**Hand-over after the visit: light-show quadcopter drone**

The customer flies night shows with fleets of thousands. It wants its own unit, made under contract, for itself and for operators who rent from it. That means 70,000 a year at a factory cost of about US$160 each.

**What it does.** Each unit is one coloured point in the sky, seen from below and from the side. The light takes 10 W at peak and 4 W averaged over a show, on nights up to 30 °C.

**Flight**
- Take-off mass: 400 g.
- 0.28 h (17 minutes) in the air at a mean 75 W, from a 7.6 V battery that suits their chargers.
- Thrust of at least 1.8 times the weight, to hold formation in gusts.
- Touchdown at 0.6 m/s on hard ground without damage to the light.

**Handling**
- It travels standing in crate cells 350 mm square and 150 mm deep.
- Crews set out hundreds of units an hour. A battery change takes no tools and at most 15 s.
- A loose battery must show its charge, and a crew member standing over a unit must see its state.
- Units brush each other, walls and legs. Whatever comes from the side must meet something other than a blade.

**Surroundings.** Wet grass, dew and short drizzle. No IP rating is asked for.

**What it must work with**
- Centimetre positions from satellites, with corrections from the customer's ground station.
- The station's two links, 2.4 GHz Wi-Fi and 433 MHz.
- A USB-C lead for show files and updates.
- Air freight: the battery must pass UN 38.3.

Cost decides this order. They have seen lighter machines built by hand and won't pay for them. A broken outer part should be replaceable at the show site with a screwdriver.

---

## What the brief turns into

The 0.28 h at 75 W needs 21 Wh. Two 3,300 mAh lithium cells in series hold 7.6 × 3.3 = 25 Wh, so 16% stays in reserve. They weigh 112 g. Four motors add 60 g and the satellite receiver 18 g, so nearly half of the 400 g is gone before any structure.

I size for 460 g, my estimate of the complete craft:
- **Hover:** 1.1 N a rotor.
- **Gusts:** 2.2 N a rotor, at 1.95 times the weight.
- **Landing at 0.6 m/s:** ½ × 0.46 × 0.6² = 0.08 J, to be taken before the light touches the ground.

## Where the rotors, battery and light go

The light must be lowest, the satellite antenna highest, and the battery must come out by hand. So the battery stands upright in the middle, under a hinged dome that carries the receiver. The lamp surrounds it and shines into a frosted cup.

| Choice | Taken | Alternative | Why it loses |
|---|---|---|---|
| Rotor height | Under the arms, blades at about z 49 | Above the arms, at about z 91 | The open dome leans out to x 111 at that height and would strike a blade |
| Battery | Upright, 35 × 42 mm in plan | Lying flat | With case and play its diagonal is 71 mm in a 73 mm hub; no room for lamp or wires |
| Blade guard | Half rings joined by bars | Full rings | A full ring reaches to 110.3 − 79.5 = 31 mm from the centre, inside the 37.5 mm cup |
| Span | 315 mm | The full 350 mm | Larger rotors save some power, but no room is left for fingers in the crate; 315 leaves 17 mm a side |
| Frame | Two moulded shells | Carbon plates and spacers | Lighter, but cut and assembled by hand, against the US$160 |

## Rotors and motors

The rotor axes stand 156 mm apart, 110.3 mm from the centre. The cup's wall is 72.9 mm from each axis, so a 135 mm propeller clears it by 5 mm. Neighbouring discs clear each other by 21 mm.

| | Needed at each rotor | Available |
|---|---|---|
| Hover, 9,300 rpm | 11 mN m, 3.4 A | 14 mN m rated |
| Gust, 13,000 rpm | 21 mN m, 6 A | 21 mN m peak, 6 A controller |

Thrust rises with speed squared: (13,000/9,300)² = 1.95. A 2,500 rpm/V motor needs 13,000/2,500 = 5.2 V for that speed, which leaves 2.4 V for losses. This is a stock 1804 outrunner with direct drive, so no reducer is needed. At peak the four draw 24 A; the cells give 33 A at 10C.

## Arms as wire ducts

Each arm is a closed shell 15 mm wide and 12 mm high, split at z 71. It holds a speed controller and all its wires. I count the two halves as separate beams, together about 150 mm⁴. A 2.2 N thrust, 72 mm from the hub, gives 160 N mm × 4.2/150 = 4.5 MPa. The landing's 11 N a pod gives about 22 MPa, if the arms take it alone. Glass-filled nylon breaks at about 100 MPa when damp, and so carries both; how warm the motors make their 1.6 mm pod floor has to be measured.

## Guard and feet

Half rings of 78 mm radius leave 9 mm to the blade tips. Short bars join them, so the outline is closed all round. The blades hang down to z 44, and rings and bars alone would end at z 50, so a thin wall under both reaches down to z 43. It breaks only at the legs and adds 7.5 g. A propeller drops 11 mm to pass under it, then slides out between the legs. Three arched spokes hold each half ring to a cap over its pod, and two struts tie the guard to the hub. Hollow tabs end the struts.

A foot's rail passes under a spoke, and a straight-drawn mould can't free both. The feet are therefore separate, with four legs each, and one can be replaced alone.

I estimate 9 N/mm for the four feet together. The landing then sinks the craft 4.8 mm; the cup hangs 5.5 mm up.

## Cooling a lamp inside a cup

The lamp's LEDs sit on their own ring-shaped board round the battery well. An aluminium spreader passes their heat to two finned sinks in windows of the hub, above the rotors, where air is drawn in. Air enters through eight holes in the cup's floor, which also drain it.

At an estimated 8 K/W, 4 W adds at most 32 K, so 62 °C on a 30 °C night. A steady 10 W would reach 110 °C; a thermistor must stop the lamp's converter at 85 °C, but isn't in the model yet.

## Fifteen seconds for a battery

A press on the latch frees the dome. Its spring gives 25 N mm against the 19 N mm of the dome's weight, and throws it open to 124°. Two squeezed grips release the pack. Ten gold pins meet it at the rim, not at the bottom of the well, where water runs to.

The pack has its own fuse, battery manager, button and four charge lights, in a flame-retardant case with room for the cells to swell by a tenth. Sixteen LEDs on the ring board are to show the craft's state through the dome. It is drawn in plain white, with a 24 × 1.6 mm slot in each side, and needs a translucent grade to be read from above.

## Materials and processes

At 70,000 sets, a US$20,000 mould adds US$0.29 to a unit, so shaped plastic parts are moulded.

| Pieces | Material | Process and what it asks |
|---|---|---|
| Upper and lower frame | PA6-GF30 | Injection moulding, parted at the seam; slides for the hinge hole and USB opening |
| Propellers, two hands | PA6-GF30 | Injection moulding; blade edges 0.8 mm thick |
| Guard, feet | PP-GF30 | Injection moulding; stays stiff when damp |
| Lamp cup | PP, diffusing | Injection moulding; ramped bead strips off the core |
| Dome; liner, aerial carrier, gauge lens | PC | Injection moulding; slides for the dome's slots and hinge hole |
| Dome latch | Acetal | Injection moulding, drawn along its slide |
| Pack case, cap, button | PC-ABS V0 | Injection moulding; slides outside the grips |
| Heat spreader | Aluminium 1050-H14 | Stamping |
| Heat sinks | Aluminium 6063-T6 | Extruded, sawn, anodised |
| Thermal pad; foam pads | Silicone; foam | Die cutting |
| Latch and dome springs | Stainless 304 and 301 | Wound |
| Circuit boards | FR4 | Etched, populated, coated against spray |

Motors, cells, receiver, aerials, connectors, dampers and screws are bought.

## Wires and aerials

Supply and throttle wires drop from the ring board into each arm and end in keyed plugs. A harness runs down beside the well to the flight board, which sits on silicone dampers low in the cup. A clear carrier holds one aerial for each link 12.6 mm below it. The receiver's six-wire ribbon crosses at the hinge, with its slack inside the dome.

## Assembly and repair

1. Motors, speed controllers and port board go into the lower frame.
2. Latch and ring board go into the upper frame; the arm leads are plugged in and the shells screwed together.
3. Lamp, flight board and aerials go on from below, then the cup snaps on.
4. The guard, with its feet, drops over the pods: four screws above, two below.
5. Propellers, dome and battery follow.

A foot or propeller comes off with a screwdriver, the guard too once the propellers are off, and the cup by hand.

The dome hangs on a 16 mm screw, since a pressed-in pin would tie it to the upper frame. The screw bites in one knuckle only, so tightening it can't pinch the lug. Seven more screws free the liner and receiver for a new dome. The lug turns on the screw's thread; its wear has to be tested.

## Check against the brief

| Target | Verdict |
|---|---|
| 350 × 350 × 150 mm | Met: 315 × 315 × 136 mm, dome shut |
| 400 g | Missed: about 460 g, estimated |
| 0.28 h at 75 W, 7.6 V | To be tested; 16% reserve by the sum. Fit to the customer's chargers isn't shown: ask for their plug and charging voltage |
| Thrust 1.8 × weight | To be tested, also on a low battery; 1.95 by the sum |
| Lamp, 10 W peak, 4 W mean | To be tested; 10 W can't be held, so how long a peak may last has to be worked out |
| Light seen from below and from the side | To be tested; the 62 mm flight board shades the cup's floor, so measure the light straight down |
| Landing at 0.6 m/s | To be tested; 0.7 mm left by the sum for a level touchdown |
| Side contact misses the blades | Met for whatever comes in level: the guard spans z 43 to 53, the blades z 44 to 52, and it stands 12 mm beyond their tips; hard knocks to be tested |
| Battery in 15 s, no tools | No tools: met; time to be tested |
| Charge and state visible | Charge: fitted; state: open until the dome is translucent; legibility to be tested |
| Wet grass, dew and drizzle | To be tested; the shell is open, the boards are coated |
| Positions, both links, USB-C | Fitted; range and accuracy to be tested |
| UN 38.3 | To be tested |
| Site repair | Met for guard, feet, propellers, cup and dome; missed for the two frames, which need a full strip-down; open until the arms are made separate or the customer agrees to swap whole craft |
| US$160 at 70,000 a year | Not costed, and a priced parts list is due before release; served by moulded shells, a one-piece guard and stock motors |

I keep the extra 60 g. Taken from the cells, it would leave 12 Wh, or about 11 minutes even at the lighter craft's lower power and with no reserve. That is a question for the customer before release: about 460 g, or the shorter flight?

Two other weak spots remain. Fingers can still reach the blades from above or below. The flight board's firmware, not in the model yet, must therefore hold the motors off until the station arms a cleared field, and again from touchdown; how surely it senses touchdown has to be tested. The one-piece guard must also fit four pods across 221 mm, and relies on its spokes bending to take up moulding scatter. The first mouldings must show whether they do; if not, the caps need more than their 0.1 mm of play.

design.py (build123d, millimetres) builds the pieces and their assembly, and ends with product, the parts list, where each made piece names the folder of its shop programs. Its other words: bodies: what moves as one, the first standing still; joins: how the copies of a body hold; joints: a tree, each at 0 in the pose drawn; after: joints that move first; holds_by: the pair that keeps a setting, or hand, or load; stops: copies that meet at the end of a range; springs: their two ends; cables: drawn only; order: each copy with the way it comes from, and how far; show: about six seconds of the product at work; comes_out: pulls right out; limbs: a latch, tab or flap that bends as part of its piece; yearly: how many are made in a year; spec: the ratings, loads, sizes and flows of such a product; drives: what moves each axis; balances: it walks, flies, swims or balances. Part 1 of 2:

FILE: design.py
"""Light-show quadcopter: X frame, hanging motors, full guard, lamp cup below, battery under a hinged dome."""

import functools
import math

from build123d import *


# ---- Airframe
MOTOR_AT = 78  # x and y of each rotor axis
ARM_ANGLES = (-45, 45, 135, 225)
ARM_L = MOTOR_AT * math.sqrt(2)
SKIRT_Z, SEAM_Z, RIM_Z = 60, 71, 84
HUB_R, HUB_WALL, WALL, DRAFT = 38, 1.4, 1.2, 1
ARM_W, ARM_TOP, ARM_BOTTOM, ARM_SHOULDER, ARM_BELLY, ARM_BLEND = 15, 76.5, 64.5, 3.5, 5, 3
POD_R, POD_TOP, POD_BOTTOM = 12.7, 78.5, 62
DECK_Z = 79.5  # underside of the upper deck
SPINE_X, SPINE_W, SPINE_TOP = 40.8, 16, 80.6
BOSS_D, PILOT_D, CLEAR_D, HEAD_ROOM_D = 4.2, 1.6, 2.3, 4.4  # for 2 mm thread-forming screws
HUB_SCREWS = [(x, y) for x in (-16.2, 16.2) for y in (-27.4, 27.4)]
HUB_SCREW_Z, HUB_BOSS_Z = 68.6, 70
POD_SCREW_AT, POD_SCREW_Z = 8.8, 72.3  # under the guard's caps
WINDOW_W = 25  # over each strut's root; a heat sink's fins stand in it
WIRE_R = 32.3  # where each arm's supply wires leave the ring board
USB_Z, USB_W, USB_H = 65, 10, 4.4  # opening for a USB Type-C receptacle, 8.94 x 3.26
USB_FACE_X, USB_FACE_W, USB_FACE_H = -37.5, 12.8, 6.8  # flat for a Type-C plug's body, 12.35 x 6.5

# ---- Battery well and what hangs under it
PACK_X, PACK_L, PACK_W, PACK_R, PACK_PLAY, PACK_DRAFT = -3.5, 35, 42, 10, 0.3, 0.5
WELL_FLOOR = 28.4
WELL_WALL, WELL_WINDOW_Z, WELL_VENT_D = 1.1, 70, 5
STACK_POSTS = [(x, y) for x in (-11, 11) for y in (-15, 15)]
DAMPER_TOP, STACK_Z, POST_TIP, POST_TIP_D = 25.7, 17.2, 15.9, 3.4
FLIGHT_D, FLIGHT_FLAT, FLIGHT_T, FLIGHT_Z, DAMPER_D, DAMPER_NECK = 62, 26.5, 1, 21.5, 7.4, 5.8
CARRIER_Z, CARRIER_T, CARRIER_SEAT, TOWER_D = 7.5, 1.1, POST_TIP - 1.2, 6.6
AERIAL_X, AERIAL, LONG_AERIAL, AERIAL_T = 20, (6, 28), (14, 45), 0.3  # 2.4 GHz and 433 MHz, 12 mm under the flight board

# ---- Lamp: a ring of LEDs round the top of the well, on a plate that carries two finned heat sinks
LAMP_R, LAMP_T, LAMP_PLAY, SPREADER_T, PAD_T, PAD_GAP, PAD_HOLE, BOARD_HOLE = 33.5, 0.8, 0.25, 0.8, 0.3, 0.25, 3, 2.2
LAMP_SCREWS, LAMP_SOCKET = [(-27.6, 0), (27.6, 0)], (19.3, 11)
LEADS_X, LEADS_W = 22.6, 8  # the notch that passes the harness and the receiver's lead
PORT_NOTCH_IN, PORT_NOTCH_W = 1.6, 6.4  # the port's plug, JST SHR-04V-S of 2.8 x 5, hangs in this notch
SPREADER_TOP = SKIRT_Z - 2.4
LAMP_TOP = SPREADER_TOP - SPREADER_T - PAD_GAP
LAMP_Z = LAMP_TOP - LAMP_T
FINS, FIN_T, FIN_PITCH, FIN_TIP_R = 12, 0.9, 2.1, 36.1  # as fine as the extrusion die allows
SINK_W, SINK_TOP = (FINS - 1) * FIN_PITCH + FIN_T, DECK_Z - 0.3
SINK_Y, SINK_T, SINK_PORTS, SINK_PORT_D = 29, 1.2, [(-10, 27.2), (10, 27.2)], 3.4  # its base and screw ports
SINK_SCREWS = [(x, s * y) for s in (1, -1) for x, y in SINK_PORTS]

# ---- Lamp cup
CUP_R, CUP_FOOT_R, CUP_BOTTOM, CUP_CORNER, CUP_WALL = 37.8, 35.8, 5.5, 11, 0.8
VENTS, VENT_D, VENT_R = 8, 5, 16  # in its floor
BEAD_Z, BEAD_R, BEAD_RAMP = 53.9, 35.7, 35  # the bead that the hooks catch; both lean by the ramp, so that it strips off its core and pulls off by hand
HOOK_ANGLES, HOOK_ARC, HOOK_R, BARB_R, BARB_Z = ARM_ANGLES, 12, 35.1, 36.25, BEAD_Z - 0.85

# ---- Guard
CAP_R, CAP_TOP, CAP_SKIRT_Z, CAP_SCREW_Z = 13.6, 81, 77.4, 79.2
LOBE_R, LOBE_Z, LOBE_W, LOBE_H = 78, 52, 3, 3.2
APRON_Z, APRON_T = 43, 0.8  # a thin wall under lobes and bars, down past the blades
APRON_ARCS = ((-85.3, 9.2), (-51.2, 43), (0, 43), (51.2, 43), (85.3, 9.2))  # middle and length of each arc, clear of the feet's sockets and lugs
SPOKE_W, SPOKE_H, ROD_EDGE = 3.6, 3.6, 1
SPOKE_ANGLES = (-90, 0, 90)
SPOKE_PATH = [(12, CAP_TOP - SPOKE_H / 2), (28, CAP_TOP - SPOKE_H / 2, 50), (76.4, 63.7, 4), (LOBE_R - 0.5, LOBE_Z - 2)]
BAR_AT = MOTOR_AT + LOBE_R / math.sqrt(2)
BAR_HALF = MOTOR_AT - LOBE_R / math.sqrt(2)
BAR_W, BAR_H = 4.2, 2.8
BLOCK_TOP, BLOCK_W, BLOCK_TOP_W, BLOCK_D, BLOCK_LEAN, BLOCK_WALL = 68.5, 22, 18, 4.6, 3.6, 1.6
BLOCK_RIBS, BLOCK_RIB_T = (-4, 0, 4), 1.2
STRUT_W, STRUT_H, STRUT_ROOT_Z = 8, 2.8, 73.2
CHANNEL_W, CHANNEL_H = 4.8, 1.2  # in each strut's underside
STRUT_SCREW_Y, STRUT_SEAT_Z, STRUT_SEAT_T = 41, 68.2, 1.6  # under each strut's root
LEG_ANGLES, LEG_W, LEG_H = (-75, -24, 24, 75), 3.2, 2.6
RAIL_R, RAIL_Z, RAIL_W, RAIL_BEND = 36.5, 4, 3.2, 5
LEG_TOP = LOBE_Z - LOBE_H / 2
LEG_PATH = [(46.5, RAIL_Z, 4), (65, 25, 70), (LOBE_R - 0.8, LEG_TOP - 3.4)]
STUD_ANGLES = (-55, 55)
PEG_D, PEG_L, PEG_TAPER = 1.1, 2.4, 9  # a cone under the lobe leads each leg to its place
FOOT_SCREW_ANGLES = [a + math.copysign(3.1, a) for a in LEG_ANGLES]  # beside each leg, from below
FOOT_BOSS_D, FOOT_LUG_Z, FOOT_LUG_T = 3.8, 46.2, 1.8

# ---- Motor (1804 outrunner) and propeller
MOTOR_Z, MOTOR_FLOOR = 63.2, 1.6  # the motor's mounting face in the pod
MOTOR_PCD, SHAFT_D = 12, 2  # four M2 on a 12 mm circle
POD_SLOT_X, POD_SLOT_L, POD_SLOT_W = -8.4, 3, 10  # passes the plug on the motor's leads, 2 x 8.8
BELL_D, BELL_TOP, BELL_BOTTOM, SEAT_Z, SEAT_D, SPIGOT_D = 23, 60.6, 52.8, 50.2, 14, 4
STATOR_D, STATOR_Z, STATOR_H, SLOTS, POLES = 18, 55.4, 4, 12, 14
BEARING_D, BEARING_H, BEARING_ZS = 5, 2.5, (54.6, 60.5)  # MR52ZZ
PROP_HUB_D, PROP_HUB_H, PROP_SCREW_AT = 15, 3.2, 4.5
BLADE_LAND = 0.8  # the blades' edges are as thick as the melt needs
BLADE = [  # radius, leading edge, trailing edge, pitch angle, thickness
    (5.8, 3.6, -3.6, 6, 2), (9, 4.6, -6, 15, 1.9), (13, 6, -8.4, 23, 1.7), (20, 7.6, -8.6, 24, 1.6), (28, 8, -7.8, 22, 1.5),
    (37, 7.5, -6.8, 18, 1.4), (46, 6.5, -5.8, 15, 1.3), (54, 5.2, -5, 13, 1.2), (61, 3.8, -4.5, 11, 1.1), (65, 2.6, -3.9, 10, 1), (67.5, 0.8, -3.2, 10, 1)]
PROP_ANGLES = (-90, 106, -97, 213)

# ---- Dome, its liner, the receiver and the latch; heights on the dome are above its rim
HINGE_X, HINGE_D, HINGE_PILOT_D, PIN_L, KNUCKLE_R, LUG_W, DOME_OPEN = 43.5, 2, 1.7, 16, 2.7, 8.6, 124  # the hinge's pin is a thread-forming screw
HOOD_X, HOOD_TOP, HOOD_GAP, LEAD_X, LEAD_D, LEAD_WAYS = 30, 92.5, 5.8, 33.2, 0.8, 6
COIL_WIRE, COIL_R, COIL_PITCH, COIL_WRAP, COIL_PRELOAD, COIL_LEGS = 0.6, 2.4, 0.61, 7 * 360 + 17.8, 22, (4.5, 13.3)  # the hinge's spring with the dome open; angles in degrees
COIL_L = COIL_PITCH * COIL_WRAP / 360
DOME_R, DOME_WALL, DOME_SHOULDER_R, DOME_SHOULDER_H, DOME_CORNER, DOME_H = 37.8, 1.05, 34.4, 50, 18, 52
SLOT_H, SLOT_L, SLOT_W = 7.7, 24, 1.6
LINER_H, LINER_T, LINER_R, LINER_OUT = 3.5, 1.3, 33.3, 36.2
LINER_SCREW_R, LINER_SCREW_ANGLES, UPRIGHT_ANGLES = 33.6, (-163, -42, 42, 163), (-149, -56, 56, 149)
BRIDGES, BRIDGE_W = ((44, 37.5), (-42, 22)), 4.4  # centre on x and radius of each arc
RECEIVER_D, RECEIVER_H, RECEIVER_T = 52, 22, 1.2
RECEIVER_SOCKET_X, RECEIVER_SOCKET_H = 13, 2.9  # JST SH, side entry; its mouth faces away from the hinge
RECEIVER_SCREWS = [(10.5, -17), (10.5, 17), (-20, 0)]
SMALL_PILOT_D, SMALL_CLEAR_D = 1.45, 2  # for 1.7 mm thread-forming screws in polycarbonate
KEEPER_H, KEEPER_R = 0.2, 34.2
BUTTON_W, BUTTON_H, BUTTON_X, LATCH_X, LATCH_T, LATCH_TRAVEL = 8, 7, -39.5, -33.9, 1.2, 1.3
LATCH_Z = SEAM_Z + 0.1
LATCH_ROOF, LATCH_RAIL_Y, LATCH_RAIL_T = DECK_Z - 0.15, 2.4, 1.3
SPRING_D, SPRING_WIRE, SPRING_Z, SPRING_FROM, SPRING_TO, SPRING_FREE = 3.2, 0.4, 74.8, -36.5, -24, 16.3  # 3.2 to 4.3 N at the button
WELL_BACK = PACK_X - PACK_L / 2 - PACK_PLAY - WELL_WALL

# ---- Battery pack
HEAD_X, HEAD_L, HEAD_W, HEAD_R, HEAD_Z, HEAD_SEAM, HEAD_TOP = 3, 50, 44, 12, 86.2, 87.4, 97
GRIP_X, GRIP_W, GRIP_Y, GRIP_Z, GRIP_GROOVES = 1, 15, 24.4, 85.5, (88, 90.4, 92.8)
TONGUE_Y, TONGUE_T, TONGUE_END, BARB, GRIP_SQUEEZE = 23.5, 1.1, 76.5, 0.8, 4
BARB_PLAY, BARB_SLOPE = 0.15, 0.4  # under the deck at the barb's root; its face falls away by the slope, and so catches 0.5 higher too
LAP_H, LAP_SKIRT, LAP_GAP = 2.5, 0.8, 0.06  # the glued step between cap and case
KEY_L, KEY_W, GAUGE_X, GAUGE_PITCH, GAUGE_D = 8, 16, 10, 5, 1.6
GAUGE_PLAY = 0.2  # of each of the lens's pins in its window
PACK_WALL, PACK_BOARD_Z, PACK_BOARD_T, CAP_RIB_H = 1, 91, 1, 1.7
PACK_SCREWS = [(-14, 0), (12, -15), (12, 15)]
CELL_T, CELL_W, CELL_L, CELL_EDGE = 13.6, 36, 57, 5  # swollen by a tenth, the pair is still 2 mm thinner than the case's room
CELL_Z = WELL_FLOOR + PACK_WALL
PLUG_X, PLUG_WAYS, PLUG_PITCH, PLUG_L, PLUG_W, PLUG_H, PIN_TOP, PIN_HOLE = 19.5, 10, 2.54, 26, 3.6, 3, 90.4, 1.2
SWITCH_H, KEY_TRAVEL, KEY_PLAY = 1.2, 0.3, 0.2
GAUGE_DOTS = [(GAUGE_X, (k - 1.5) * GAUGE_PITCH) for k in range(4)]

# ---- Boards
RING_R, RING_T, RING_Z = 36.1, 1.2, 81.8
RING_LED_R, RING_LED_ANGLES = 31.5, [q + a for q in (0, 90, 180, 270) for a in (16, 30, 60, 74)]
RING_SCREWS, RING_BOSS_Z = [(19.5, -17), (19.5, 17), (-27.3, 0)], DECK_Z - 2.9
HARNESS_X = 25.6
ESC_AT, ESC_L, ESC_W, ESC_T, ESC_Z = 69.5, 55, 12, 0.8, 70  # one speed controller in each arm
PORT_T, PORT_Z, PORT_SCREWS, PORT_PLUG = 1, 62.4, [(-29.5, -8.3), (-29.5, 8.3)], (-27, -15.3)
HARNESS_END, LEAD_END, PORT_END, BARO_AT = (24.5, 0), (20, -14), (-25, -10.5), (0, -23)  # places on the flight board
RADIO_JACKS, COMPASS_AT = ((20.5, -6), (-23, 6)), (-8.5, -25)
WIRE_D, WIRE_HOLE, WIRE_GAP, SIGNAL_D = 1.3, 1.7, 2.8, 0.8  # inside the arms
ESC_PAD_AT, ESC_PITCH, ESC_SOCKET_H = 19.4, 2, 2  # a keyed, locking socket of three ways at each end of a speed controller
CELL_TABS = [(PACK_X + s * (CELL_T / 2 + 0.05), y) for s in (-1, 1) for y in (-11, 11)]
SENSOR_AT = (PACK_X + 10.5, 3.4)  # the cells' thermistor


# ---- Features used throughout
def bent(points, closed=False):
    """Lines through (u, v) points; a third number rounds that corner."""
    spots, edges, ends = [Vector(*p[:2]) for p in points], [], []
    for k, (p, here) in enumerate(zip(points, spots)):
        if len(p) < 3:
            ends.append((here, here))
            continue
        back, on = (spots[k - 1] - here).normalized(), (spots[(k + 1) % len(spots)] - here).normalized()
        half = math.acos(back.dot(on)) / 2
        ends.append((here + back * (p[2] / math.tan(half)), here + on * (p[2] / math.tan(half))))
        edges.append(Edge.make_three_point_arc(ends[-1][0], here + (back + on).normalized() * (p[2] / math.sin(half) - p[2]), ends[-1][1]))
    edges += [Edge.make_line(a[1], b[0]) for a, b in zip(ends, ends[1:] + ends[:closed])]
    return Wire(edges)


def outline(points, plane=Plane.XY):
    return plane * Face(bent(points, closed=True))


def polar(r, angle):
    return r * math.cos(math.radians(angle)), r * math.sin(math.radians(angle))


def lean(height, angle=DRAFT):
    return abs(height) * math.tan(math.radians(angle))


def turned(points, arc=360):
    """An (r, z) outline turned about z; less than a full turn lies evenly about +x."""
    return Solid.revolve(outline(points, Plane.XZ), arc, Axis.Z).rotate(Axis.Z, -arc / 2 if arc < 360 else 0)


def across(points, y0, y1):
    """An (x, z) outline drawn out from y0 to y1."""
    return Solid.extrude(outline(points, Plane.XZ.offset(-y0)), (0, y1 - y0, 0))


def along(points, x0, x1):
    """A (y, z) outline drawn out from x0 to x1."""
    return Solid.extrude(outline(points, Plane.YZ.offset(x0)), (x1 - x0, 0, 0))


def pin(d, root, tip, at=(0, 0), draft=0.5):
    """A boss or a core pin along z, d across at its tip."""
    plane = Plane((*at, root), z_dir=(0, 0, tip - root))
    if not draft:
        return Solid.make_cylinder(d / 2, abs(tip - root), plane)
    return Solid.make_cone(d / 2 + lean(tip - root, draft), d / 2, abs(tip - root), plane)


def tapered(face, direction, draft):
    """A face drawn out and narrowed by the draft."""
    face = face if face.normal_at().dot(Vector(direction)) > 0 else -face
    return Solid.extrude_taper(face, direction, draft) if draft else Solid.extrude(face, direction)


def rib(x0, x1, y0, y1, root, tip, draft=0.5, r=0):
    """A block along z with these sizes at its root, narrowing to its tip; r rounds its corners."""
    corners = [(x, y, r) if r else (x, y) for x, y in ((x0, y0), (x1, y0), (x1, y1), (x0, y1))]
    return tapered(outline(corners, Plane.XY.offset(root)), (0, 0, tip - root), draft)


def rounded(x, long, wide, r, root, tip, draft=0.5, grow=0):
    """A rib centred on (x, 0), grown all round."""
    return rib(x - long / 2 - grow, x + long / 2 + grow, -wide / 2 - grow, wide / 2 + grow, root, tip, draft, r + grow)


def rod(path, wide, high, edge=ROD_EDGE):
    """A rounded bar along a planar path whose first line is level or gently sloped."""
    with BuildSketch(Plane(path @ 0, x_dir=Vector(0, 0, 1).cross(path % 0), z_dir=path % 0)) as section:
        RectangleRounded(wide, high, edge)
    return Solid.sweep(section.sketch.face(), path)


def around(shape, angles):
    return [shape.rotate(Axis.Z, a) for a in angles]


def at_pods(*shapes):
    """Shapes drawn about a rotor axis, +x pointing outward, placed on all four."""
    return [c for s in shapes for c in around(s.translate((ARM_L, 0, 0)), ARM_ANGLES)]


def both_sides(shape):
    return [shape, shape.mirror(Plane.XZ)]


# ---- Airframe
def arm_section(arm_z, corner, wall):
    half = ARM_W / 2 - wall
    narrow = half - lean(arm_z - SEAM_Z, 2)
    return [(-half, SEAM_Z), (half, SEAM_Z), (narrow, arm_z, corner - wall), (-narrow, arm_z, corner - wall)]


def airframe(hub_z, arm_z, pod_z, corner, wall=0):
    """Hub, arms and pods from the seam to these heights; with a wall, the room inside them."""
    way = math.copysign(1, hub_z - SEAM_Z)
    hub_r, pod_r = HUB_R - wall * HUB_WALL / WALL, POD_R - wall
    with BuildPart() as body:
        add(turned([(0, SEAM_Z), (hub_r, SEAM_Z), (hub_r - lean(hub_z - SEAM_Z), hub_z, 0.4), (0, hub_z)]).rotate(Axis.Z, 180))
        add(around(along(arm_section(arm_z, corner, wall), 0, ARM_L), ARM_ANGLES))
        if not wall:
            fillet([e for e in body.edges(Select.NEW) if abs(math.hypot(*tuple(e @ 0.5)[:2]) - HUB_R) < 0.3 and abs((e @ 0.5).Z - SEAM_Z) > 0.1], ARM_BLEND)
        add(at_pods(turned([(0, SEAM_Z), (pod_r, SEAM_Z), (pod_r - lean(pod_z - SEAM_Z, 2), pod_z, 0.4), (0, pod_z)])))
        spine_z = (SPINE_TOP if way > 0 else SKIRT_Z) - way * wall * 1.25
        add(rib(HUB_R - 6, SPINE_X + lean(SPINE_TOP - SEAM_Z, 0.5) - wall, -SPINE_W / 2 + wall, SPINE_W / 2 - wall, SEAM_Z, spine_z, r=1))
    return body.part


def pack_way(root, tip, grow=0):
    """The room that the pack slides in, widest at its root."""
    return rounded(PACK_X, PACK_L, PACK_W, PACK_R, root, tip, PACK_DRAFT, PACK_PLAY + grow - lean(DECK_Z - root, PACK_DRAFT) * math.copysign(1, DECK_Z - root))


def esc_corners(start, end, root, corner, tip):
    """Ribs on the arms' walls at the four corners of each speed controller, from start to end outside its ends."""
    within = along(arm_section(root + math.copysign(WALL / 2, SEAM_Z - root), corner, WALL / 2), 0, ARM_L)
    ribs = [rib(*sorted((ESC_AT + s * (ESC_L / 2 + start), ESC_AT + s * (ESC_L / 2 + end))), ESC_W / 2 - 1.1, ARM_W / 2, root, tip) & within for s in (-1, 1)]
    return [c for r in ribs for side in both_sides(r) for c in around(side, ARM_ANGLES)]


def sink_window():
    return rib(-WINDOW_W / 2, WINDOW_W / 2, SINK_Y, HUB_R + 2, SEAM_Z - 1, DECK_Z, 1)


@functools.cache
def make_upper_frame():
    deck_top, inside = DECK_Z + WALL, HUB_R - HUB_WALL
    with BuildPart() as frame:
        add(airframe(RIM_Z, ARM_TOP, POD_TOP, ARM_SHOULDER))
        add(airframe(DECK_Z, ARM_TOP - WALL, POD_TOP - WALL, ARM_SHOULDER, WALL), mode=Mode.SUBTRACT)
        # Seat of the ring board
        add(turned([(0, deck_top), (RING_R - 0.8, deck_top), (RING_R - 0.7, RING_Z), (inside - 0.2, RING_Z), (inside - 0.1, RIM_Z + 1), (0, RIM_Z + 1)]), mode=Mode.SUBTRACT)
        add([pin(BOSS_D, RING_Z, RING_BOSS_Z, at) for at in RING_SCREWS])
        add([pin(PILOT_D, RING_Z + 1, RING_BOSS_Z, at) for at in RING_SCREWS], mode=Mode.SUBTRACT)
        # Openings in the deck: pack, its latches, wires, harness
        add(pack_way(deck_top + 1, DECK_Z - 1), mode=Mode.SUBTRACT)
        add(rounded(GRIP_X, GRIP_W + 1, 2 * TONGUE_Y + 0.4, 0.5, deck_top + 1, DECK_Z - 1), mode=Mode.SUBTRACT)
        add(around(rounded(WIRE_R, 4.4, 10.5, 1.5, deck_top + 1, DECK_Z - 1), ARM_ANGLES), mode=Mode.SUBTRACT)
        add(rib(PLUG_X - 2.4, HOOD_X - 1.2, -PLUG_L / 2 - 0.4, PLUG_L / 2 + 0.4, deck_top + 1, DECK_Z - 1, r=1), mode=Mode.SUBTRACT)
        # Windows of the heat sinks
        add(both_sides(sink_window()), mode=Mode.SUBTRACT)
        # Hinge lug, with the hood that guides the receiver's lead; the slot through it passes the lead's plug and takes the dome's spring
        add(across([(HOOD_X, DECK_Z + 0.3), (HINGE_X - 3, DECK_Z + 0.3), (HINGE_X + KNUCKLE_R, RIM_Z - KNUCKLE_R, 2), (HINGE_X + KNUCKLE_R, RIM_Z + KNUCKLE_R, 2.4),
                    (HUB_R + 2, RIM_Z + KNUCKLE_R), (HUB_R + 0.5, HOOD_TOP, 1), (HOOD_X + 4, HOOD_TOP, 2), (HOOD_X, RIM_Z + 3, 2)], -LUG_W / 2, LUG_W / 2)
            & rib(HOOD_X - 2, HINGE_X + 5, -LUG_W / 2 + 0.01, LUG_W / 2 - 0.01, DECK_Z, HOOD_TOP + 1))
        for x0, x1, floor in ((LEAD_X, HINGE_X, RIM_Z - COIL_R - COIL_WIRE / 2), (LEAD_X - 2, LEAD_X + 5.5, DECK_Z - 1), (SPINE_X + 0.2, HINGE_X + 5, DECK_Z - 1)):
            add(rib(x0, x1, -HOOD_GAP / 2, HOOD_GAP / 2, HOOD_TOP + 1, floor, 0.5, 0.3), mode=Mode.SUBTRACT)
        with Locations(Location((HINGE_X, 0, RIM_Z), (90, 0, 0))):
            Cylinder(HINGE_D / 2 + 0.125, PIN_L, mode=Mode.SUBTRACT)
        # Guide of the dome latch
        add(rib(-HUB_R + 1, LATCH_X, -BUTTON_W / 2 - 1.4, BUTTON_W / 2 + 1.4, DECK_Z + 0.3, SEAM_Z, 0))
        add(along([(-BUTTON_W / 2 - 0.3, SEAM_Z - 1), (BUTTON_W / 2 + 0.3, SEAM_Z - 1), (BUTTON_W / 2 + 0.15, LATCH_Z + BUTTON_H + 0.15, 1.6),
                   (-BUTTON_W / 2 - 0.15, LATCH_Z + BUTTON_H + 0.15, 1.6)], -HUB_R - 1, LATCH_X + 1), mode=Mode.SUBTRACT)
        add(rib(LATCH_X - 1.35, LATCH_X + LATCH_T + LATCH_TRAVEL + 0.3, -2.3, 2.3, deck_top + 2, SEAM_Z + 5), mode=Mode.SUBTRACT)
        # Seat of the latch's spring, with a lead-in; the latch's rails run on both sides of it
        add(across([(SPRING_TO - 0.03, DECK_Z + 0.3), (WELL_BACK - 0.3, DECK_Z + 0.3), (WELL_BACK - 0.35, SEAM_Z + 1.2), (SPRING_TO + 0.6, SEAM_Z + 1.2), (SPRING_TO + 0.02, SEAM_Z + 2)],
                   0.15 - LATCH_RAIL_Y, LATCH_RAIL_Y - 0.15))
        # Bosses for the lower frame's screws, and ribs that hold the speed controllers down
        add([pin(BOSS_D, DECK_Z + 0.3, HUB_BOSS_Z, at) for at in HUB_SCREWS])
        add([pin(PILOT_D, HUB_BOSS_Z - 1, HUB_SCREW_Z + 9, at) for at in HUB_SCREWS], mode=Mode.SUBTRACT)
        add(esc_corners(-9, -7.5, ARM_TOP, ARM_SHOULDER, ESC_Z + ESC_T + 0.15))
        # Pods: wells for two screws, and the boss that takes the guard's screw
        wells = [(0, -POD_SCREW_AT), (0, POD_SCREW_AT)]
        add(at_pods(*[pin(HEAD_ROOM_D + 1.9, POD_TOP - 0.6, SEAM_Z, at) for at in wells], pin(BOSS_D, POD_TOP - 1, SEAM_Z + 0.6), pin(9, POD_TOP - 1, POD_TOP - 1.8)))
        add(at_pods(*[pin(HEAD_ROOM_D, POD_TOP + 1, POD_SCREW_Z, at) for at in wells], *[pin(CLEAR_D, POD_TOP, SEAM_Z - 1, at) for at in wells],
                    pin(6.8, POD_TOP + 1, POD_TOP - 0.6), pin(PILOT_D, POD_TOP, SEAM_Z + 1.5)), mode=Mode.SUBTRACT)
    return frame.part


def usb_opening(length=10):
    with BuildPart() as opening:
        for x, wide, high in ((-HUB_R + 3, USB_W, USB_H), (USB_FACE_X, USB_FACE_W, USB_FACE_H)):
            with BuildSketch(Plane.YZ.offset(x)):
                with Locations((0, USB_Z)):
                    SlotOverall(wide, high)
            extrude(amount=-length)
    return opening.part


def cup_hook():
    """A spring hook under the deck; its barb passes the bead in the cup."""
    return turned([(HOOK_R - 1.2, SKIRT_Z + 0.3), (HOOK_R, SKIRT_Z + 0.3), (HOOK_R + 0.06, BARB_Z + (BARB_R - HOOK_R - 0.06) / lean(1, BEAD_RAMP)), (BARB_R, BARB_Z), (BARB_R, BARB_Z - 0.5),
                   (HOOK_R, BARB_Z - 2.8), (HOOK_R - 1, BARB_Z - 2.8)], HOOK_ARC)


def hook_window():
    """Lets the mould reach the back of a hook's barb."""
    return turned([(HOOK_R, SKIRT_Z - 1), (BARB_R + 0.1, SKIRT_Z - 1), (BARB_R + 0.15, SKIRT_Z + 2), (HOOK_R, SKIRT_Z + 2)], HOOK_ARC + 2)


def sink_way(root, tip, grow, draft):
    """The opening in the lower deck that a heat sink stands in."""
    near = SINK_PORTS[0][1] - SINK_PORT_D / 2
    return rib(-SINK_W / 2 - grow, SINK_W / 2 + grow, near - grow, HUB_R + 2, root, tip, draft) & pin(2 * FIN_TIP_R + 0.5, SKIRT_Z + 4, SKIRT_Z - 1)


@functools.cache
def make_lower_frame():
    deck_top, under = SKIRT_Z + WALL, WELL_FLOOR - WALL
    with BuildPart() as frame:
        add(airframe(SKIRT_Z, ARM_BOTTOM, POD_BOTTOM, ARM_BELLY))
        add(airframe(deck_top, ARM_BOTTOM + WALL, MOTOR_Z + MOTOR_FLOOR, ARM_BELLY, WALL), mode=Mode.SUBTRACT)
        # Battery well, with a window for each of the pack's latches
        add(pack_way(SKIRT_Z + 0.5, under, WELL_WALL))
        add(rounded(PACK_X, PACK_L, PACK_W, PACK_R, SKIRT_Z + 0.5, DECK_Z - 0.2, PACK_DRAFT, PACK_PLAY + WELL_WALL + 0.1))
        add([pack_way(DECK_Z + 1, WELL_FLOOR), pin(WELL_VENT_D, WELL_FLOOR + 1, under - 1, (PACK_X, 0), 0)], mode=Mode.SUBTRACT)
        add(rounded(GRIP_X, GRIP_W + 1.4, PACK_W + 6, 0.5, DECK_Z + 1, WELL_WINDOW_Z), mode=Mode.SUBTRACT)
        # Posts for the flight board's dampers; their tips locate the aerials' carrier
        add([pin(d, under + 0.3, tip, at) for at in STACK_POSTS for d, tip in ((BOSS_D, STACK_Z), (POST_TIP_D, POST_TIP))])
        add([rib(x - a, x + a, y - b, y + b, under + 0.3, DAMPER_TOP) for x, y in STACK_POSTS for a, b in ((3.1, 0.5), (0.5, 3.1))])
        add([pin(PILOT_D, POST_TIP - 1, STACK_Z + 6.5, at) for at in STACK_POSTS], mode=Mode.SUBTRACT)
        # Towers for the four hub screws
        add([pin(HEAD_ROOM_D + 2, SKIRT_Z + 0.5, SEAM_Z, at) for at in HUB_SCREWS])
        for d, root, tip in ((HEAD_ROOM_D - 0.1, SKIRT_Z - 1, HUB_SCREW_Z), (CLEAR_D, SKIRT_Z, SEAM_Z), (BOSS_D + 0.2, SEAM_Z + 1, HUB_BOSS_Z)):
            add([pin(d, root, tip, at) for at in HUB_SCREWS], mode=Mode.SUBTRACT)
        # Seats for the guard's struts
        add(both_sides(rib(-3.2, 3.2, HUB_R - 1.2, STRUT_SCREW_Y + 2.6, STRUT_SEAT_Z, STRUT_SEAT_Z - STRUT_SEAT_T, 1, 1)))
        add(both_sides(pin(CLEAR_D, STRUT_SEAT_Z - 2, SEAM_Z, (0, STRUT_SCREW_Y), 0)), mode=Mode.SUBTRACT)
        # Spigot and hooks for the lamp cup
        fit = CUP_R - CUP_WALL - 0.15
        spigot = [(fit - 1.3, SKIRT_Z + 0.3), (fit, SKIRT_Z + 0.3), (fit - 0.08, SKIRT_Z - 2), (fit - 0.4, SKIRT_Z - 2.6), (fit - 1.25, SKIRT_Z - 2.6)]
        add(around(turned(spigot, 40), (0, 180)) + around(turned(spigot, 12), (-119, -61, 61, 119)))
        add(around(hook_window(), HOOK_ANGLES), mode=Mode.SUBTRACT)
        add(around(cup_hook(), HOOK_ANGLES))
        # The lamp's two bosses, and the heat sinks' openings with their lead-in
        add([pin(BOSS_D, PORT_Z - 0.5, SPREADER_TOP, at) for at in LAMP_SCREWS])
        add([pin(PILOT_D, PORT_Z, SPREADER_TOP, at) for at in LAMP_SCREWS], mode=Mode.SUBTRACT)
        add(both_sides(sink_way(deck_top + 1, SKIRT_Z - 0.01, 0.3, 0.5)) + both_sides(sink_way(SKIRT_Z - 0.1, SKIRT_Z + 0.8, 0.7, 30)), mode=Mode.SUBTRACT)
        # Ways through the deck: harness and receiver lead, port lead
        add(rib(LEADS_X - 6.2, LEADS_X + 1.6, -9, 9, deck_top + 1, SKIRT_Z - 0.01, r=2), mode=Mode.SUBTRACT)
        add(rib(PORT_PLUG[0] - 3.4, PORT_PLUG[0] + 4, PORT_PLUG[1] - 3.8, PORT_PLUG[1] + 3.8, deck_top + 1, SKIRT_Z - 0.01, r=2), mode=Mode.SUBTRACT)
        # USB port, the bosses of its board, the rests of the latch's rails and the cradle of its spring
        add(usb_opening(), mode=Mode.SUBTRACT)
        add([pin(BOSS_D, PORT_Z, SPREADER_TOP, at) for at in PORT_SCREWS])
        add([pin(PILOT_D, PORT_Z + 1, SPREADER_TOP, at) for at in PORT_SCREWS], mode=Mode.SUBTRACT)
        add(both_sides(rib(WELL_BACK - 3.1, WELL_BACK + 0.4, LATCH_RAIL_Y - 0.4, LATCH_RAIL_Y + 0.8, SKIRT_Z + 0.5, SEAM_Z)))
        add(rib(WELL_BACK - 3.05, SPRING_TO - 0.25, 0.2 - LATCH_RAIL_Y, LATCH_RAIL_Y - 0.2, SKIRT_Z + 0.5, SPRING_Z - SPRING_D / 2 - 0.1))
        # Cradles of the speed controllers
        add(esc_corners(-2.6, 0.5, ARM_BOTTOM, ARM_BELLY, ESC_Z))
        add(esc_corners(0.15, 1.4, ARM_BOTTOM, ARM_BELLY, SEAM_Z))
        # Pods: the motor's seat, screw holes, shaft relief and wire slot, and two bosses
        add(at_pods(*both_sides(rib(-BOSS_D / 2, BOSS_D / 2, POD_SCREW_AT - BOSS_D / 2, POD_R - 0.6, MOTOR_Z + 1, SEAM_Z, r=1.2))))
        add(at_pods(pin(BELL_D - 0.6, POD_BOTTOM - 1, MOTOR_Z, draft=2), pin(5.4, SEAM_Z, MOTOR_Z - 1), rounded(POD_SLOT_X, POD_SLOT_L, POD_SLOT_W, 1, MOTOR_Z + 3, MOTOR_Z - 1),
                    *around(pin(CLEAR_D - 0.1, MOTOR_Z + 3, MOTOR_Z - 1, (MOTOR_PCD / 2, 0)), ARM_ANGLES),
                    *both_sides(pin(PILOT_D, SEAM_Z + 1, POD_SCREW_Z - 6.9, (0, POD_SCREW_AT)))), mode=Mode.SUBTRACT)
    return frame.part


def cup_profile(wall=0):
    return [(0, CUP_BOTTOM + wall), (CUP_FOOT_R - wall, CUP_BOTTOM + wall, CUP_CORNER - wall), (CUP_R - wall, SKIRT_Z), (0, SKIRT_Z)]


@functools.cache
def make_lamp_cup():
    with BuildPart() as cup:
        add(turned(cup_profile()))
        add(turned(cup_profile(CUP_WALL)), mode=Mode.SUBTRACT)
        # Vents, which also drain it: the rotors' suction draws air past the flight board, up between the heat sinks' fins and out of the hub's windows
        with BuildSketch():
            with PolarLocations(VENT_R, VENTS):
                Circle(VENT_D / 2)
        extrude(amount=CUP_BOTTOM + CUP_WALL + 1, mode=Mode.SUBTRACT)
        # Bead for the frame's hooks, and a notch to start it off by
        add(turned([(BEAD_R + 1.3, BEAD_Z + 2.9), (BEAD_R, BEAD_Z + 0.5), (BEAD_R, BEAD_Z), (BEAD_R + 1.3, BEAD_Z - 1.3 / lean(1, BEAD_RAMP))]))
        add(rib(BEAD_R, CUP_R + 1, -2.5, 2.5, SKIRT_Z + 1, SKIRT_Z - 0.8, 3), mode=Mode.SUBTRACT)
    return cup.part


# ---- Guard
def block_side(inset=0):
    """Side view (y, z) of the block at a strut's end."""
    front, low = BAR_AT + BAR_W / 2 + 0.1, LOBE_Z - BAR_H / 2 - 0.1
    return [(front - BLOCK_D - inset, low - inset), (front - inset, low - inset), (front - BLOCK_LEAN - inset, BLOCK_TOP - inset), (front - BLOCK_LEAN - BLOCK_D - inset, BLOCK_TOP - inset)]


def block_face(inset=0):
    """Front view (x, z) of the block at a strut's end."""
    low = LOBE_Z - BAR_H / 2 - 0.1 - inset
    return [(-BLOCK_W / 2 + inset, low), (BLOCK_W / 2 - inset, low), (BLOCK_TOP_W / 2 - inset, BLOCK_TOP - inset, 2 - inset), (-BLOCK_TOP_W / 2 + inset, BLOCK_TOP - inset, 2 - inset)]


STRUT_PATH = [(HUB_R + 0.3, STRUT_ROOT_Z), (BAR_AT - BLOCK_LEAN - 0.6, BLOCK_TOP - STRUT_H / 2 - 0.35)]


def guard_spoke():
    """Its drop to the lobe widens by the mould's draft."""
    *arch, drop = (Plane.XZ * bent(SPOKE_PATH)).order_edges()
    with BuildPart() as spoke:
        for f in (0, 1):
            with BuildSketch(Plane(drop @ f, x_dir=(0, 1, 0), z_dir=drop % f)):
                RectangleRounded(SPOKE_W + 2 * f * lean(drop.length, 0.7), SPOKE_H, ROD_EDGE)
        loft(ruled=True)
        add(rod(Wire(arch), SPOKE_W, SPOKE_H))
    return spoke.part


@functools.cache
def make_guard():
    cap = turned([(0, CAP_TOP - 0.2), (CAP_R - 2.2, CAP_TOP - 0.2), (CAP_R - 2, CAP_TOP + 0.05), (CAP_R - 0.1, CAP_TOP + 0.05, 0.6), (CAP_R, CAP_SKIRT_Z), (0, CAP_SKIRT_Z)])
    pod = turned([(0, POD_TOP - 0.6), (3.25, POD_TOP - 0.6), (3.3, POD_TOP), (POD_R - 0.15, POD_TOP), (POD_R - 0.05, CAP_SKIRT_Z - 1), (0, CAP_SKIRT_Z - 1)])
    lobe = turned([(LOBE_R + u * LOBE_W / 2, LOBE_Z + v * LOBE_H / 2, ROD_EDGE - 0.2) for u, v in ((-1, -1), (1, -1), (1, 1), (-1, 1))], 180)
    half = APRON_T / 2
    apron = [turned([(LOBE_R - half, APRON_Z), (LOBE_R + half, APRON_Z), (LOBE_R + half + 0.1, LOBE_Z), (LOBE_R - half - 0.1, LOBE_Z)], arc).rotate(Axis.Z, a) for a, arc in APRON_ARCS]
    bar = rod(bent([(-BAR_HALF, BAR_AT), (BAR_HALF, BAR_AT)]).translate((0, 0, LOBE_Z)), BAR_W, BAR_H, 0.6)
    bar_apron = rib(-BAR_HALF - 1.65, BAR_HALF + 1.65, BAR_AT + 0.75, BAR_AT + 1.75, LOBE_Z, APRON_Z)  # in line with the blocks' front walls
    block = along(block_side(), -BLOCK_W, BLOCK_W) & across(block_face(), 0, 2 * BAR_AT)
    hollow = along(block_side(BLOCK_WALL), -BLOCK_W, BLOCK_W) & across(block_face(BLOCK_WALL), 0, 2 * BAR_AT)
    ribs = [rib(x - BLOCK_RIB_T / 2, x + BLOCK_RIB_T / 2, 0, 2 * BAR_AT, BLOCK_TOP, LOBE_Z - BAR_H) for x in BLOCK_RIBS]
    line = Plane.YZ * bent(STRUT_PATH)
    strut = rod(line, STRUT_W, STRUT_H, 0.6) - rod(Wire([Edge.make_line(line @ 0.08, line @ 0.93)]), CHANNEL_W, 2 * CHANNEL_H, 1.1).translate((0, 0, -STRUT_H / 2))
    with BuildPart() as guard:
        add(at_pods(cap, lobe, *apron, *around(guard_spoke(), SPOKE_ANGLES)))
        add(around(bar, (0, 90, 180, 270)) + around(bar_apron, (0, 90, 180, 270)))
        add(around(block, (0, 180)))
        add(around(hollow.cut(*ribs), (0, 180)), mode=Mode.SUBTRACT)
        add(around(strut, (0, 180)) + both_sides(pin(BOSS_D, STRUT_ROOT_Z - 0.6, STRUT_SEAT_Z, (0, STRUT_SCREW_Y))))
        add(both_sides(pin(PILOT_D, STRUT_SEAT_Z - 1, STRUT_SEAT_Z + 5, (0, STRUT_SCREW_Y))), mode=Mode.SUBTRACT)
        add(at_pods(pod, pin(HEAD_ROOM_D, CAP_TOP + 1, CAP_SCREW_Z), pin(CLEAR_D, CAP_TOP, CAP_SKIRT_Z)), mode=Mode.SUBTRACT)
        # A peg and a screw boss for each leg
        seat = FOOT_LUG_Z + FOOT_LUG_T
        add(at_pods(*around(pin(PEG_D, LEG_TOP + 0.3, LEG_TOP - PEG_L, (LOBE_R, 0), PEG_TAPER), LEG_ANGLES), *around(pin(FOOT_BOSS_D, LOBE_Z, seat, (LOBE_R, 0)), FOOT_SCREW_ANGLES)))
        add(at_pods(*around(pin(SMALL_PILOT_D, seat - 1, seat + 4.7, (LOBE_R, 0)), FOOT_SCREW_ANGLES)), mode=Mode.SUBTRACT)
    return guard.part


@functools.cache
def make_foot():
    """About its rotor's axis, +x outward: a low rail on four legs, each with a socket for a peg of the guard's lobe and a lug for a screw."""
    end = LEG_ANGLES[-1]
    turn = end - math.degrees(math.asin(RAIL_BEND / (RAIL_R + RAIL_BEND)))
    with BuildLine() as rail_path:
        arc = ThreePointArc(polar(RAIL_R, -turn), (RAIL_R, 0), polar(RAIL_R, turn))
        straight = Vector(*polar(math.sqrt((RAIL_R + RAIL_BEND) ** 2 - RAIL_BEND ** 2), end))
        bend = TangentArc(arc @ 1, straight, tangent=arc % 1)
        mirror(bend, Plane.XZ)
    rail = rod(Wire(rail_path.edges()).translate((0, 0, RAIL_Z)), RAIL_W, LEG_H, 0.7)
    outer = rod(Plane.XZ * bent([(straight.length, RAIL_Z), *LEG_PATH]), LEG_W, LEG_H, 0.7)
    inner = rod(Plane.XZ * bent([(RAIL_R, RAIL_Z), *LEG_PATH]), LEG_W, LEG_H, 0.7)
    socket = across([(LOBE_R - 3.2, LEG_TOP - 5.6), (LOBE_R - 0.6, LEG_TOP - 6.4), (LOBE_R + 1.6, LEG_TOP - 3), (LOBE_R + 1.55, LEG_TOP), (LOBE_R - 1.7, LEG_TOP)], -LEG_W / 2 - 0.1, LEG_W / 2 + 0.1)
    with BuildPart() as foot:
        add(rail)
        add(around(outer, LEG_ANGLES[::3]) + around(inner, LEG_ANGLES[1:3]) + around(socket, LEG_ANGLES))
        with BuildSketch(Plane.XY.offset(FOOT_LUG_Z)):
            for leg, screw_angle in zip(LEG_ANGLES, FOOT_SCREW_ANGLES):
                with Locations(Rot(0, 0, screw_angle) * Pos(LOBE_R - 0.1, math.copysign(0.6, leg - screw_angle))):
                    RectangleRounded(FOOT_BOSS_D + 0.4, FOOT_BOSS_D + 1.6, 1)
        extrude(amount=FOOT_LUG_T)
        add(around(pin(SMALL_CLEAR_D, FOOT_LUG_Z - 1, FOOT_LUG_Z + FOOT_LUG_T, (LOBE_R, 0), 0), FOOT_SCREW_ANGLES), mode=Mode.SUBTRACT)
        add(around(pin(PEG_D + 0.05, LEG_TOP + 0.3, LEG_TOP - PEG_L - 0.2, (LOBE_R, 0), PEG_TAPER), LEG_ANGLES), mode=Mode.SUBTRACT)
        add(around(rib(RAIL_R - 1.3, RAIL_R + 1.3, -2.6, 2.6, RAIL_Z, 0, 5, 1), STUD_ANGLES))
    return foot.part


# ---- Propellers and motors
def blade_section(r, lead, trail, pitch, thick, hand):
    """A cambered section with a land at each edge."""
    mid, slope = SEAT_Z - PROP_HUB_H / 2, math.tan(math.radians(pitch))
    spot = lambda f, dz: Vector(r, hand * (lead + (trail - lead) * f), mid + (lead + (trail - lead) * f) * slope + dz)
    camber, land = 0.035 * (lead - trail) * min(1, (r - BLADE[0][0]) / 8), BLADE_LAND / 2
    shape = ((0, 0), (0.15, 0.72), (0.4, 1), (0.7, 0.7), (1, 0))
    skins = [Edge.make_spline([spot(f, camber * k + side * (land + (thick / 2 - land) * k)) for f, k in shape], parameters=[f for f, _ in shape]) for side in (1, -1)]
    return Wire([skins[0], Edge.make_line(spot(1, land), spot(1, -land)), skins[1], Edge.make_line(spot(0, -land), spot(0, land))])


@functools.cache
def propeller(hand):
    """135 mm, 76 mm pitch. hand 1 turns anticlockwise from above."""
    blade = Solid.make_loft([blade_section(*row, hand) for row in BLADE])
    with BuildPart() as prop:
        add(pin(PROP_HUB_D, SEAT_Z - PROP_HUB_H, SEAT_Z, draft=1))
        add(around(blade, (0, 180)))
        add([pin(SPIGOT_D + 0.05, SEAT_Z + 1, SEAT_Z - 4, draft=0), *both_sides(pin(2.2, SEAT_Z + 1, SEAT_Z - 4, (0, PROP_SCREW_AT), 0))], mode=Mode.SUBTRACT)
    return prop.part


def make_propeller_ccw():
    return propeller(1)


def make_propeller_cw():
    return propeller(-1)


def make_motor_base():
    low = BEARING_ZS[0]
    with BuildPart() as base:
        add(turned([(BEARING_D / 2, low), (3.4, low), (3.4, BELL_TOP + 0.2), (10.9, BELL_TOP + 0.2), (10.9, MOTOR_Z), (BEARING_D / 2, MOTOR_Z), (BEARING_D / 2, BEARING_ZS[1]),
                    (2, BEARING_ZS[1]), (2, low + BEARING_H), (BEARING_D / 2, low + BEARING_H)]))
        add(around(pin(2, MOTOR_Z + 1, BELL_TOP, (MOTOR_PCD / 2, 0), 0), ARM_ANGLES), mode=Mode.SUBTRACT)
        add(rib(-10.2, -7.6, -2.6, 2.6, MOTOR_Z + 1, BELL_TOP, 0, 1), mode=Mode.SUBTRACT)
    return base.part


def make_motor_stator():
    """Twelve teeth of laminated iron."""
    with BuildPart() as stator:
        with BuildSketch(Plane.XY.offset(STATOR_Z)):
            Circle(STATOR_D / 2)
            Circle(STATOR_D / 2 - 0.7, mode=Mode.SUBTRACT)
            with PolarLocations(STATOR_D / 2, SLOTS, 180 / SLOTS):
                Rectangle(3, 1, mode=Mode.SUBTRACT)
            with PolarLocations(6.2, SLOTS):
                Rectangle(4.6, 1.2)
            Circle(4.4)
            Circle(3.4, mode=Mode.SUBTRACT)
        extrude(amount=STATOR_H)
    return stator.part


def make_motor_coil():
    """The winding of one tooth."""
    low, high = STATOR_Z - 0.9, STATOR_Z + STATOR_H + 0.9
    with BuildPart() as coil:
        add(along([(-1.2, low, 1), (1.2, low, 1), (1.2, high, 1), (-1.2, high, 1)], 5.3, 8.15))
        add(rib(4, 9, -0.6, 0.6, STATOR_Z, STATOR_Z + STATOR_H, 0), mode=Mode.SUBTRACT)
    return coil.part


def make_motor_bearing():
    with BuildPart() as bearing:
        add(turned([(SHAFT_D / 2, 0), (1.4, 0), (1.4, 0.15), (2.1, 0.15), (2.1, 0), (BEARING_D / 2, 0), (BEARING_D / 2, BEARING_H), (2.1, BEARING_H), (2.1, BEARING_H - 0.15),
                    (1.4, BEARING_H - 0.15), (1.4, BEARING_H), (SHAFT_D / 2, BEARING_H)]))
    return bearing.part


def make_motor_bell():
    """Bell, propeller seat and shaft, with the clip that keeps the shaft in."""
    r, clip = BELL_D / 2, BEARING_ZS[1] + BEARING_H
    with BuildPart() as bell:
        add(turned([(0, SEAT_Z - 2), (SPIGOT_D / 2 - 0.3, SEAT_Z - 2), (SPIGOT_D / 2, SEAT_Z - 1.7), (SPIGOT_D / 2, SEAT_Z), (SEAT_D / 2, SEAT_Z), (SEAT_D / 2, BELL_BOTTOM - 1),
                    (r, BELL_BOTTOM, 0.8), (r, BELL_TOP), (r - 0.9, BELL_TOP), (r - 0.9, BELL_BOTTOM + 1.1), (1.35, BELL_BOTTOM + 1.1), (1.35, BEARING_ZS[0]), (SHAFT_D / 2, BEARING_ZS[0]),
                    (SHAFT_D / 2, clip), (1.35, clip), (1.35, clip + 0.1), (2, clip + 0.1), (2, clip + 0.5), (SHAFT_D / 2, clip + 0.5), (SHAFT_D / 2, clip + 1.1), (0, clip + 1.1)]))
        add(both_sides(pin(2, SEAT_Z - 1, BELL_BOTTOM + 1.2, (0, PROP_SCREW_AT), 0)), mode=Mode.SUBTRACT)
        add(around(pin(2.4, SEAT_Z, BELL_BOTTOM + 1.2, (8.7, 0), 0), range(0, 360, 60)), mode=Mode.SUBTRACT)  # cooling holes
    return bell.part


def make_motor_magnet():
    """One of fourteen."""
    with BuildPart() as magnet:
        add(turned([(STATOR_D / 2 + 0.25, STATOR_Z - 0.5), (BELL_D / 2 - 0.9, STATOR_Z - 0.5), (BELL_D / 2 - 0.9, STATOR_Z + STATOR_H + 0.5), (STATOR_D / 2 + 0.25, STATOR_Z + STATOR_H + 0.5)], 21))
    return magnet.part


# ---- Dome; drawn shut, with its rim on z = 0
def dome_profile(wall=0):
    crown = DOME_H - 1.6 * wall  # thicker under the gate
    return [(0, 0), (DOME_R - wall, 0), (DOME_SHOULDER_R - wall, DOME_SHOULDER_H - wall, DOME_CORNER - wall), (5, crown), (0, crown)]

def heel(u, v):
    """A point of the knuckle, given from the hinge as it stands when the dome is open."""
    x, z = polar(math.hypot(u, v), math.degrees(math.atan2(v, u)) + DOME_OPEN)
    return HINGE_X + x, z


HEEL = [heel(SPINE_X - HINGE_X, 0), heel(SPINE_X - HINGE_X, -5.2), heel(-0.4, -5.2)]


def dome_slot(length=4):
    return across([(x, SLOT_H + z, 0.7) for x, z in ((-SLOT_L / 2, -SLOT_W / 2), (SLOT_L / 2, -SLOT_W / 2), (SLOT_L / 2, SLOT_W / 2), (-SLOT_L / 2, SLOT_W / 2))], DOME_R - 5, DOME_R + length)


def dome_notch():
    return along([(-LUG_W / 2 - 0.35, -4), (LUG_W / 2 + 0.35, -4), (LUG_W / 2 + 0.15, HOOD_TOP - RIM_Z + 0.8, 1), (-LUG_W / 2 - 0.15, HOOD_TOP - RIM_Z + 0.8, 1)], HUB_R - 4, HINGE_X + 8)


@functools.cache
def make_dome():
    room, seat = turned(dome_profile(DOME_WALL)), LINER_H + LINER_T
    with BuildPart() as dome:
        add(turned(dome_profile()))
        # Two knuckles; their heels stop the dome against the frame's spine
        add(across([(DOME_R - 3, 0), (HINGE_X - KNUCKLE_R, 0), (HINGE_X - KNUCKLE_R + 0.1, -KNUCKLE_R + 0.1, 2.4), (*HEEL[0], 1), HEEL[1], HEEL[2], (HUB_R + 1, 5), (DOME_R - 3, 6.5)], -PIN_L / 2, PIN_L / 2))
        add([room, dome_notch()], mode=Mode.SUBTRACT)
        # The hinge's screw bites in the near knuckle only, and so can't pinch the lug
        for d, y in ((HINGE_PILOT_D, 0), (HINGE_D + 0.25, PIN_L / 2)):
            with Locations(Location((HINGE_X, y, 0), (90, 0, 0))):
                Cylinder(d / 2, PIN_L + 2, mode=Mode.SUBTRACT)
        add(both_sides(dome_slot()), mode=Mode.SUBTRACT)
        # Bosses for the liner and the receiver
        bosses = around(rib(LINER_SCREW_R - 2.2, DOME_R + 2, -2.1, 2.1, DOME_H - 5, seat, r=1.9), LINER_SCREW_ANGLES) + [pin(3.6, DOME_H, RECEIVER_H + RECEIVER_T, at) for at in RECEIVER_SCREWS]
        ribs = both_sides(rib(DOME_R - 4.6, DOME_R, LUG_W / 2 + 1.1, LUG_W / 2 + 3.1, DOME_H - 14, 2.5, 0.5))  # behind the knuckles
        add([b & turned(dome_profile(DOME_WALL / 2)) for b in bosses + ribs])
        add(around(pin(SMALL_PILOT_D, seat - 1, seat + 4.8, (LINER_SCREW_R, 0)), LINER_SCREW_ANGLES), mode=Mode.SUBTRACT)
        add([pin(SMALL_PILOT_D, RECEIVER_H, RECEIVER_H + 5.8, at) for at in RECEIVER_SCREWS], mode=Mode.SUBTRACT)
    return dome.part


def upright(inner, outer, top):
    """A sector of a cone that narrows upward; inner and outer are its radii at the liner's ring."""
    rise = (top - LINER_H) / (RECEIVER_H - LINER_H)
    cone = turned([(inner, LINER_H), (outer, LINER_H), (outer - 1.2 * rise, top), (inner - 1.2 * rise, top)], 40)
    return cone & rib(20, DOME_R, -3.4, 3.4, LINER_H, RECEIVER_H + 1, 1.5)


@functools.cache
def make_dome_liner():
    """A clear cage: rim ring with the latch's keeper, four uprights, and two bridges that clamp the receiver."""
    top, bridge = LINER_H + LINER_T, RECEIVER_H - LINER_T
    with BuildPart() as liner:
        add(turned([(LINER_R, LINER_H), (LINER_OUT, LINER_H), (LINER_OUT, top), (LINER_R, top)], 332).rotate(Axis.Z, 180))
        add(around(pin(4.6, LINER_H, top, (LINER_SCREW_R, 0), 0), LINER_SCREW_ANGLES))
        add(turned([(KEEPER_R, KEEPER_H), (LINER_OUT, KEEPER_H), (LINER_OUT, top), (KEEPER_R, top)], 17).rotate(Axis.Z, 180))
        add(rib(-HUB_R, -LINER_R + 2, -3.8, 3.8, top + 1, KEEPER_H + LINER_T), mode=Mode.SUBTRACT)
        add(around(upright(LINER_R, LINER_R + LINER_T, RECEIVER_H), UPRIGHT_ANGLES))
        with BuildSketch(Plane.XY.offset(bridge)):
            for x, r in BRIDGES:
                with Locations((x, 0)):
                    Circle(r + BRIDGE_W / 2)
                    Circle(r - BRIDGE_W / 2, mode=Mode.SUBTRACT)
            with Locations(*RECEIVER_SCREWS):
                Circle(2.8)
            Circle(LINER_R - 0.9, mode=Mode.INTERSECT)
        extrude(amount=LINER_T)
        add(around(pin(SMALL_CLEAR_D, 0, top + 1, (LINER_SCREW_R, 0), 0), LINER_SCREW_ANGLES) + [pin(SMALL_CLEAR_D, bridge - 1, RECEIVER_H + 1, at, 0) for at in RECEIVER_SCREWS], mode=Mode.SUBTRACT)
    return liner.part


def make_receiver_board():
    with BuildPart() as board:
        add(pin(RECEIVER_D, RECEIVER_H, RECEIVER_H + RECEIVER_T, draft=0))
        add([pin(SMALL_CLEAR_D, 0, DOME_H, at, 0) for at in RECEIVER_SCREWS], mode=Mode.SUBTRACT)
    return board.part


def make_receiver_can():
    with BuildPart() as can:
        add(rib(-13, 3.5, -15, 15, RECEIVER_H, RECEIVER_H - 2.6, 0, 1))
    return can.part


def make_receiver_socket():
    with BuildPart() as socket:
        add(rib(RECEIVER_SOCKET_X, RECEIVER_SOCKET_X + 4.3, -4, 4, RECEIVER_H, RECEIVER_H - RECEIVER_SOCKET_H, 0, 0.3))
    return socket.part


def make_receiver_patch():
    """Stacked ceramic patches for two bands."""
    base = RECEIVER_H + RECEIVER_T
    with BuildPart() as patch:
        add(rounded(0, 25, 25, 2, base, base + 4, 0))
        add(rounded(0, 18, 18, 2, base + 4, base + 6, 0))
    return patch.part


@functools.cache
def make_dome_latch():
    """A push button with a hook that holds the liner's keeper down."""
    back, catch, top = LATCH_X + LATCH_T, RIM_Z + KEEPER_H + LINER_T + 0.15, LATCH_Z + BUTTON_H
    with BuildPart() as latch:
        add(tapered(outline([(-BUTTON_W / 2, LATCH_Z, 1.5), (BUTTON_W / 2, LATCH_Z, 1.5), (BUTTON_W / 2, top, 1.5), (-BUTTON_W / 2, top, 1.5)], Plane.YZ.offset(LATCH_X)), (BUTTON_X - LATCH_X, 0, 0), 0.5))
        fillet(latch.faces().sort_by(Axis.X)[0].edges(), 0.6)
        add(rib(LATCH_X, back, -BUTTON_W / 2 - 1.2, BUTTON_W / 2 + 1.2, LATCH_Z, LATCH_ROOF, 0))
        add(across([(LATCH_X, top), (back, top), (back, catch + 2.6), (LATCH_X + 0.3, catch + 2.6), (LATCH_X - 1, catch + 0.4), (LATCH_X - 1, catch), (LATCH_X, catch)], -2, 2))
        rail = [(LATCH_RAIL_Y, LATCH_Z), (LATCH_RAIL_Y + LATCH_RAIL_T, LATCH_Z), (LATCH_RAIL_Y + LATCH_RAIL_T, LATCH_ROOF), (LATCH_RAIL_Y, LATCH_ROOF)]
        add(both_sides(tapered(outline(rail, Plane.YZ.offset(back)), (WELL_BACK - LATCH_TRAVEL - back, 0, 0), 0.5)))
        add(Pos(0, 0, SPRING_Z) * Rot(0, 90, 0) * pin(SPRING_D + 0.3, back + 1, SPRING_FROM), mode=Mode.SUBTRACT)
    return latch.part


def make_latch_spring():
    with BuildPart() as spring:
        add(turned([(SPRING_D / 2 - SPRING_WIRE, 0), (SPRING_D / 2, 0), (SPRING_D / 2, SPRING_TO - SPRING_FROM), (SPRING_D / 2 - SPRING_WIRE, SPRING_TO - SPRING_FROM)]))
    return spring.part


COIL_START, COIL_END = Vector(0, -COIL_R, 0), Vector(*polar(COIL_R, COIL_WRAP - 90), COIL_L)
COIL_TIPS = COIL_START - Vector(COIL_LEGS[0], 0, 0), COIL_END + Vector(*polar(COIL_LEGS[1], COIL_WRAP))


def make_dome_spring():
    """A torsion spring round the hinge's screw: its short leg lies in the lug, its long one behind the dome's wall. Shut, it gives 25 N mm against the 19 of the dome's weight."""
    half = COIL_WIRE / 2 + 0.01
    with BuildPart() as spring:
        add(turned([(COIL_R - half, -half), (COIL_R + half, -half), (COIL_R + half, COIL_L + half), (COIL_R - half, COIL_L + half)]))  # the coils
        add([Solid.make_cylinder(COIL_WIRE / 2, (tip - root).length, Plane(root, z_dir=tip - root)) for root, tip in zip((COIL_START, COIL_END), COIL_TIPS)])
    return spring.part


# ---- Battery pack
def pack_body(root, tip, grow=0, draft=PACK_DRAFT):
    return rounded(PACK_X, PACK_L, PACK_W, PACK_R, root, tip, draft, grow)


def pack_head(root, tip, grow=0, draft=DRAFT):
    return rounded(HEAD_X, HEAD_L, HEAD_W, HEAD_R, root, tip, draft, grow)
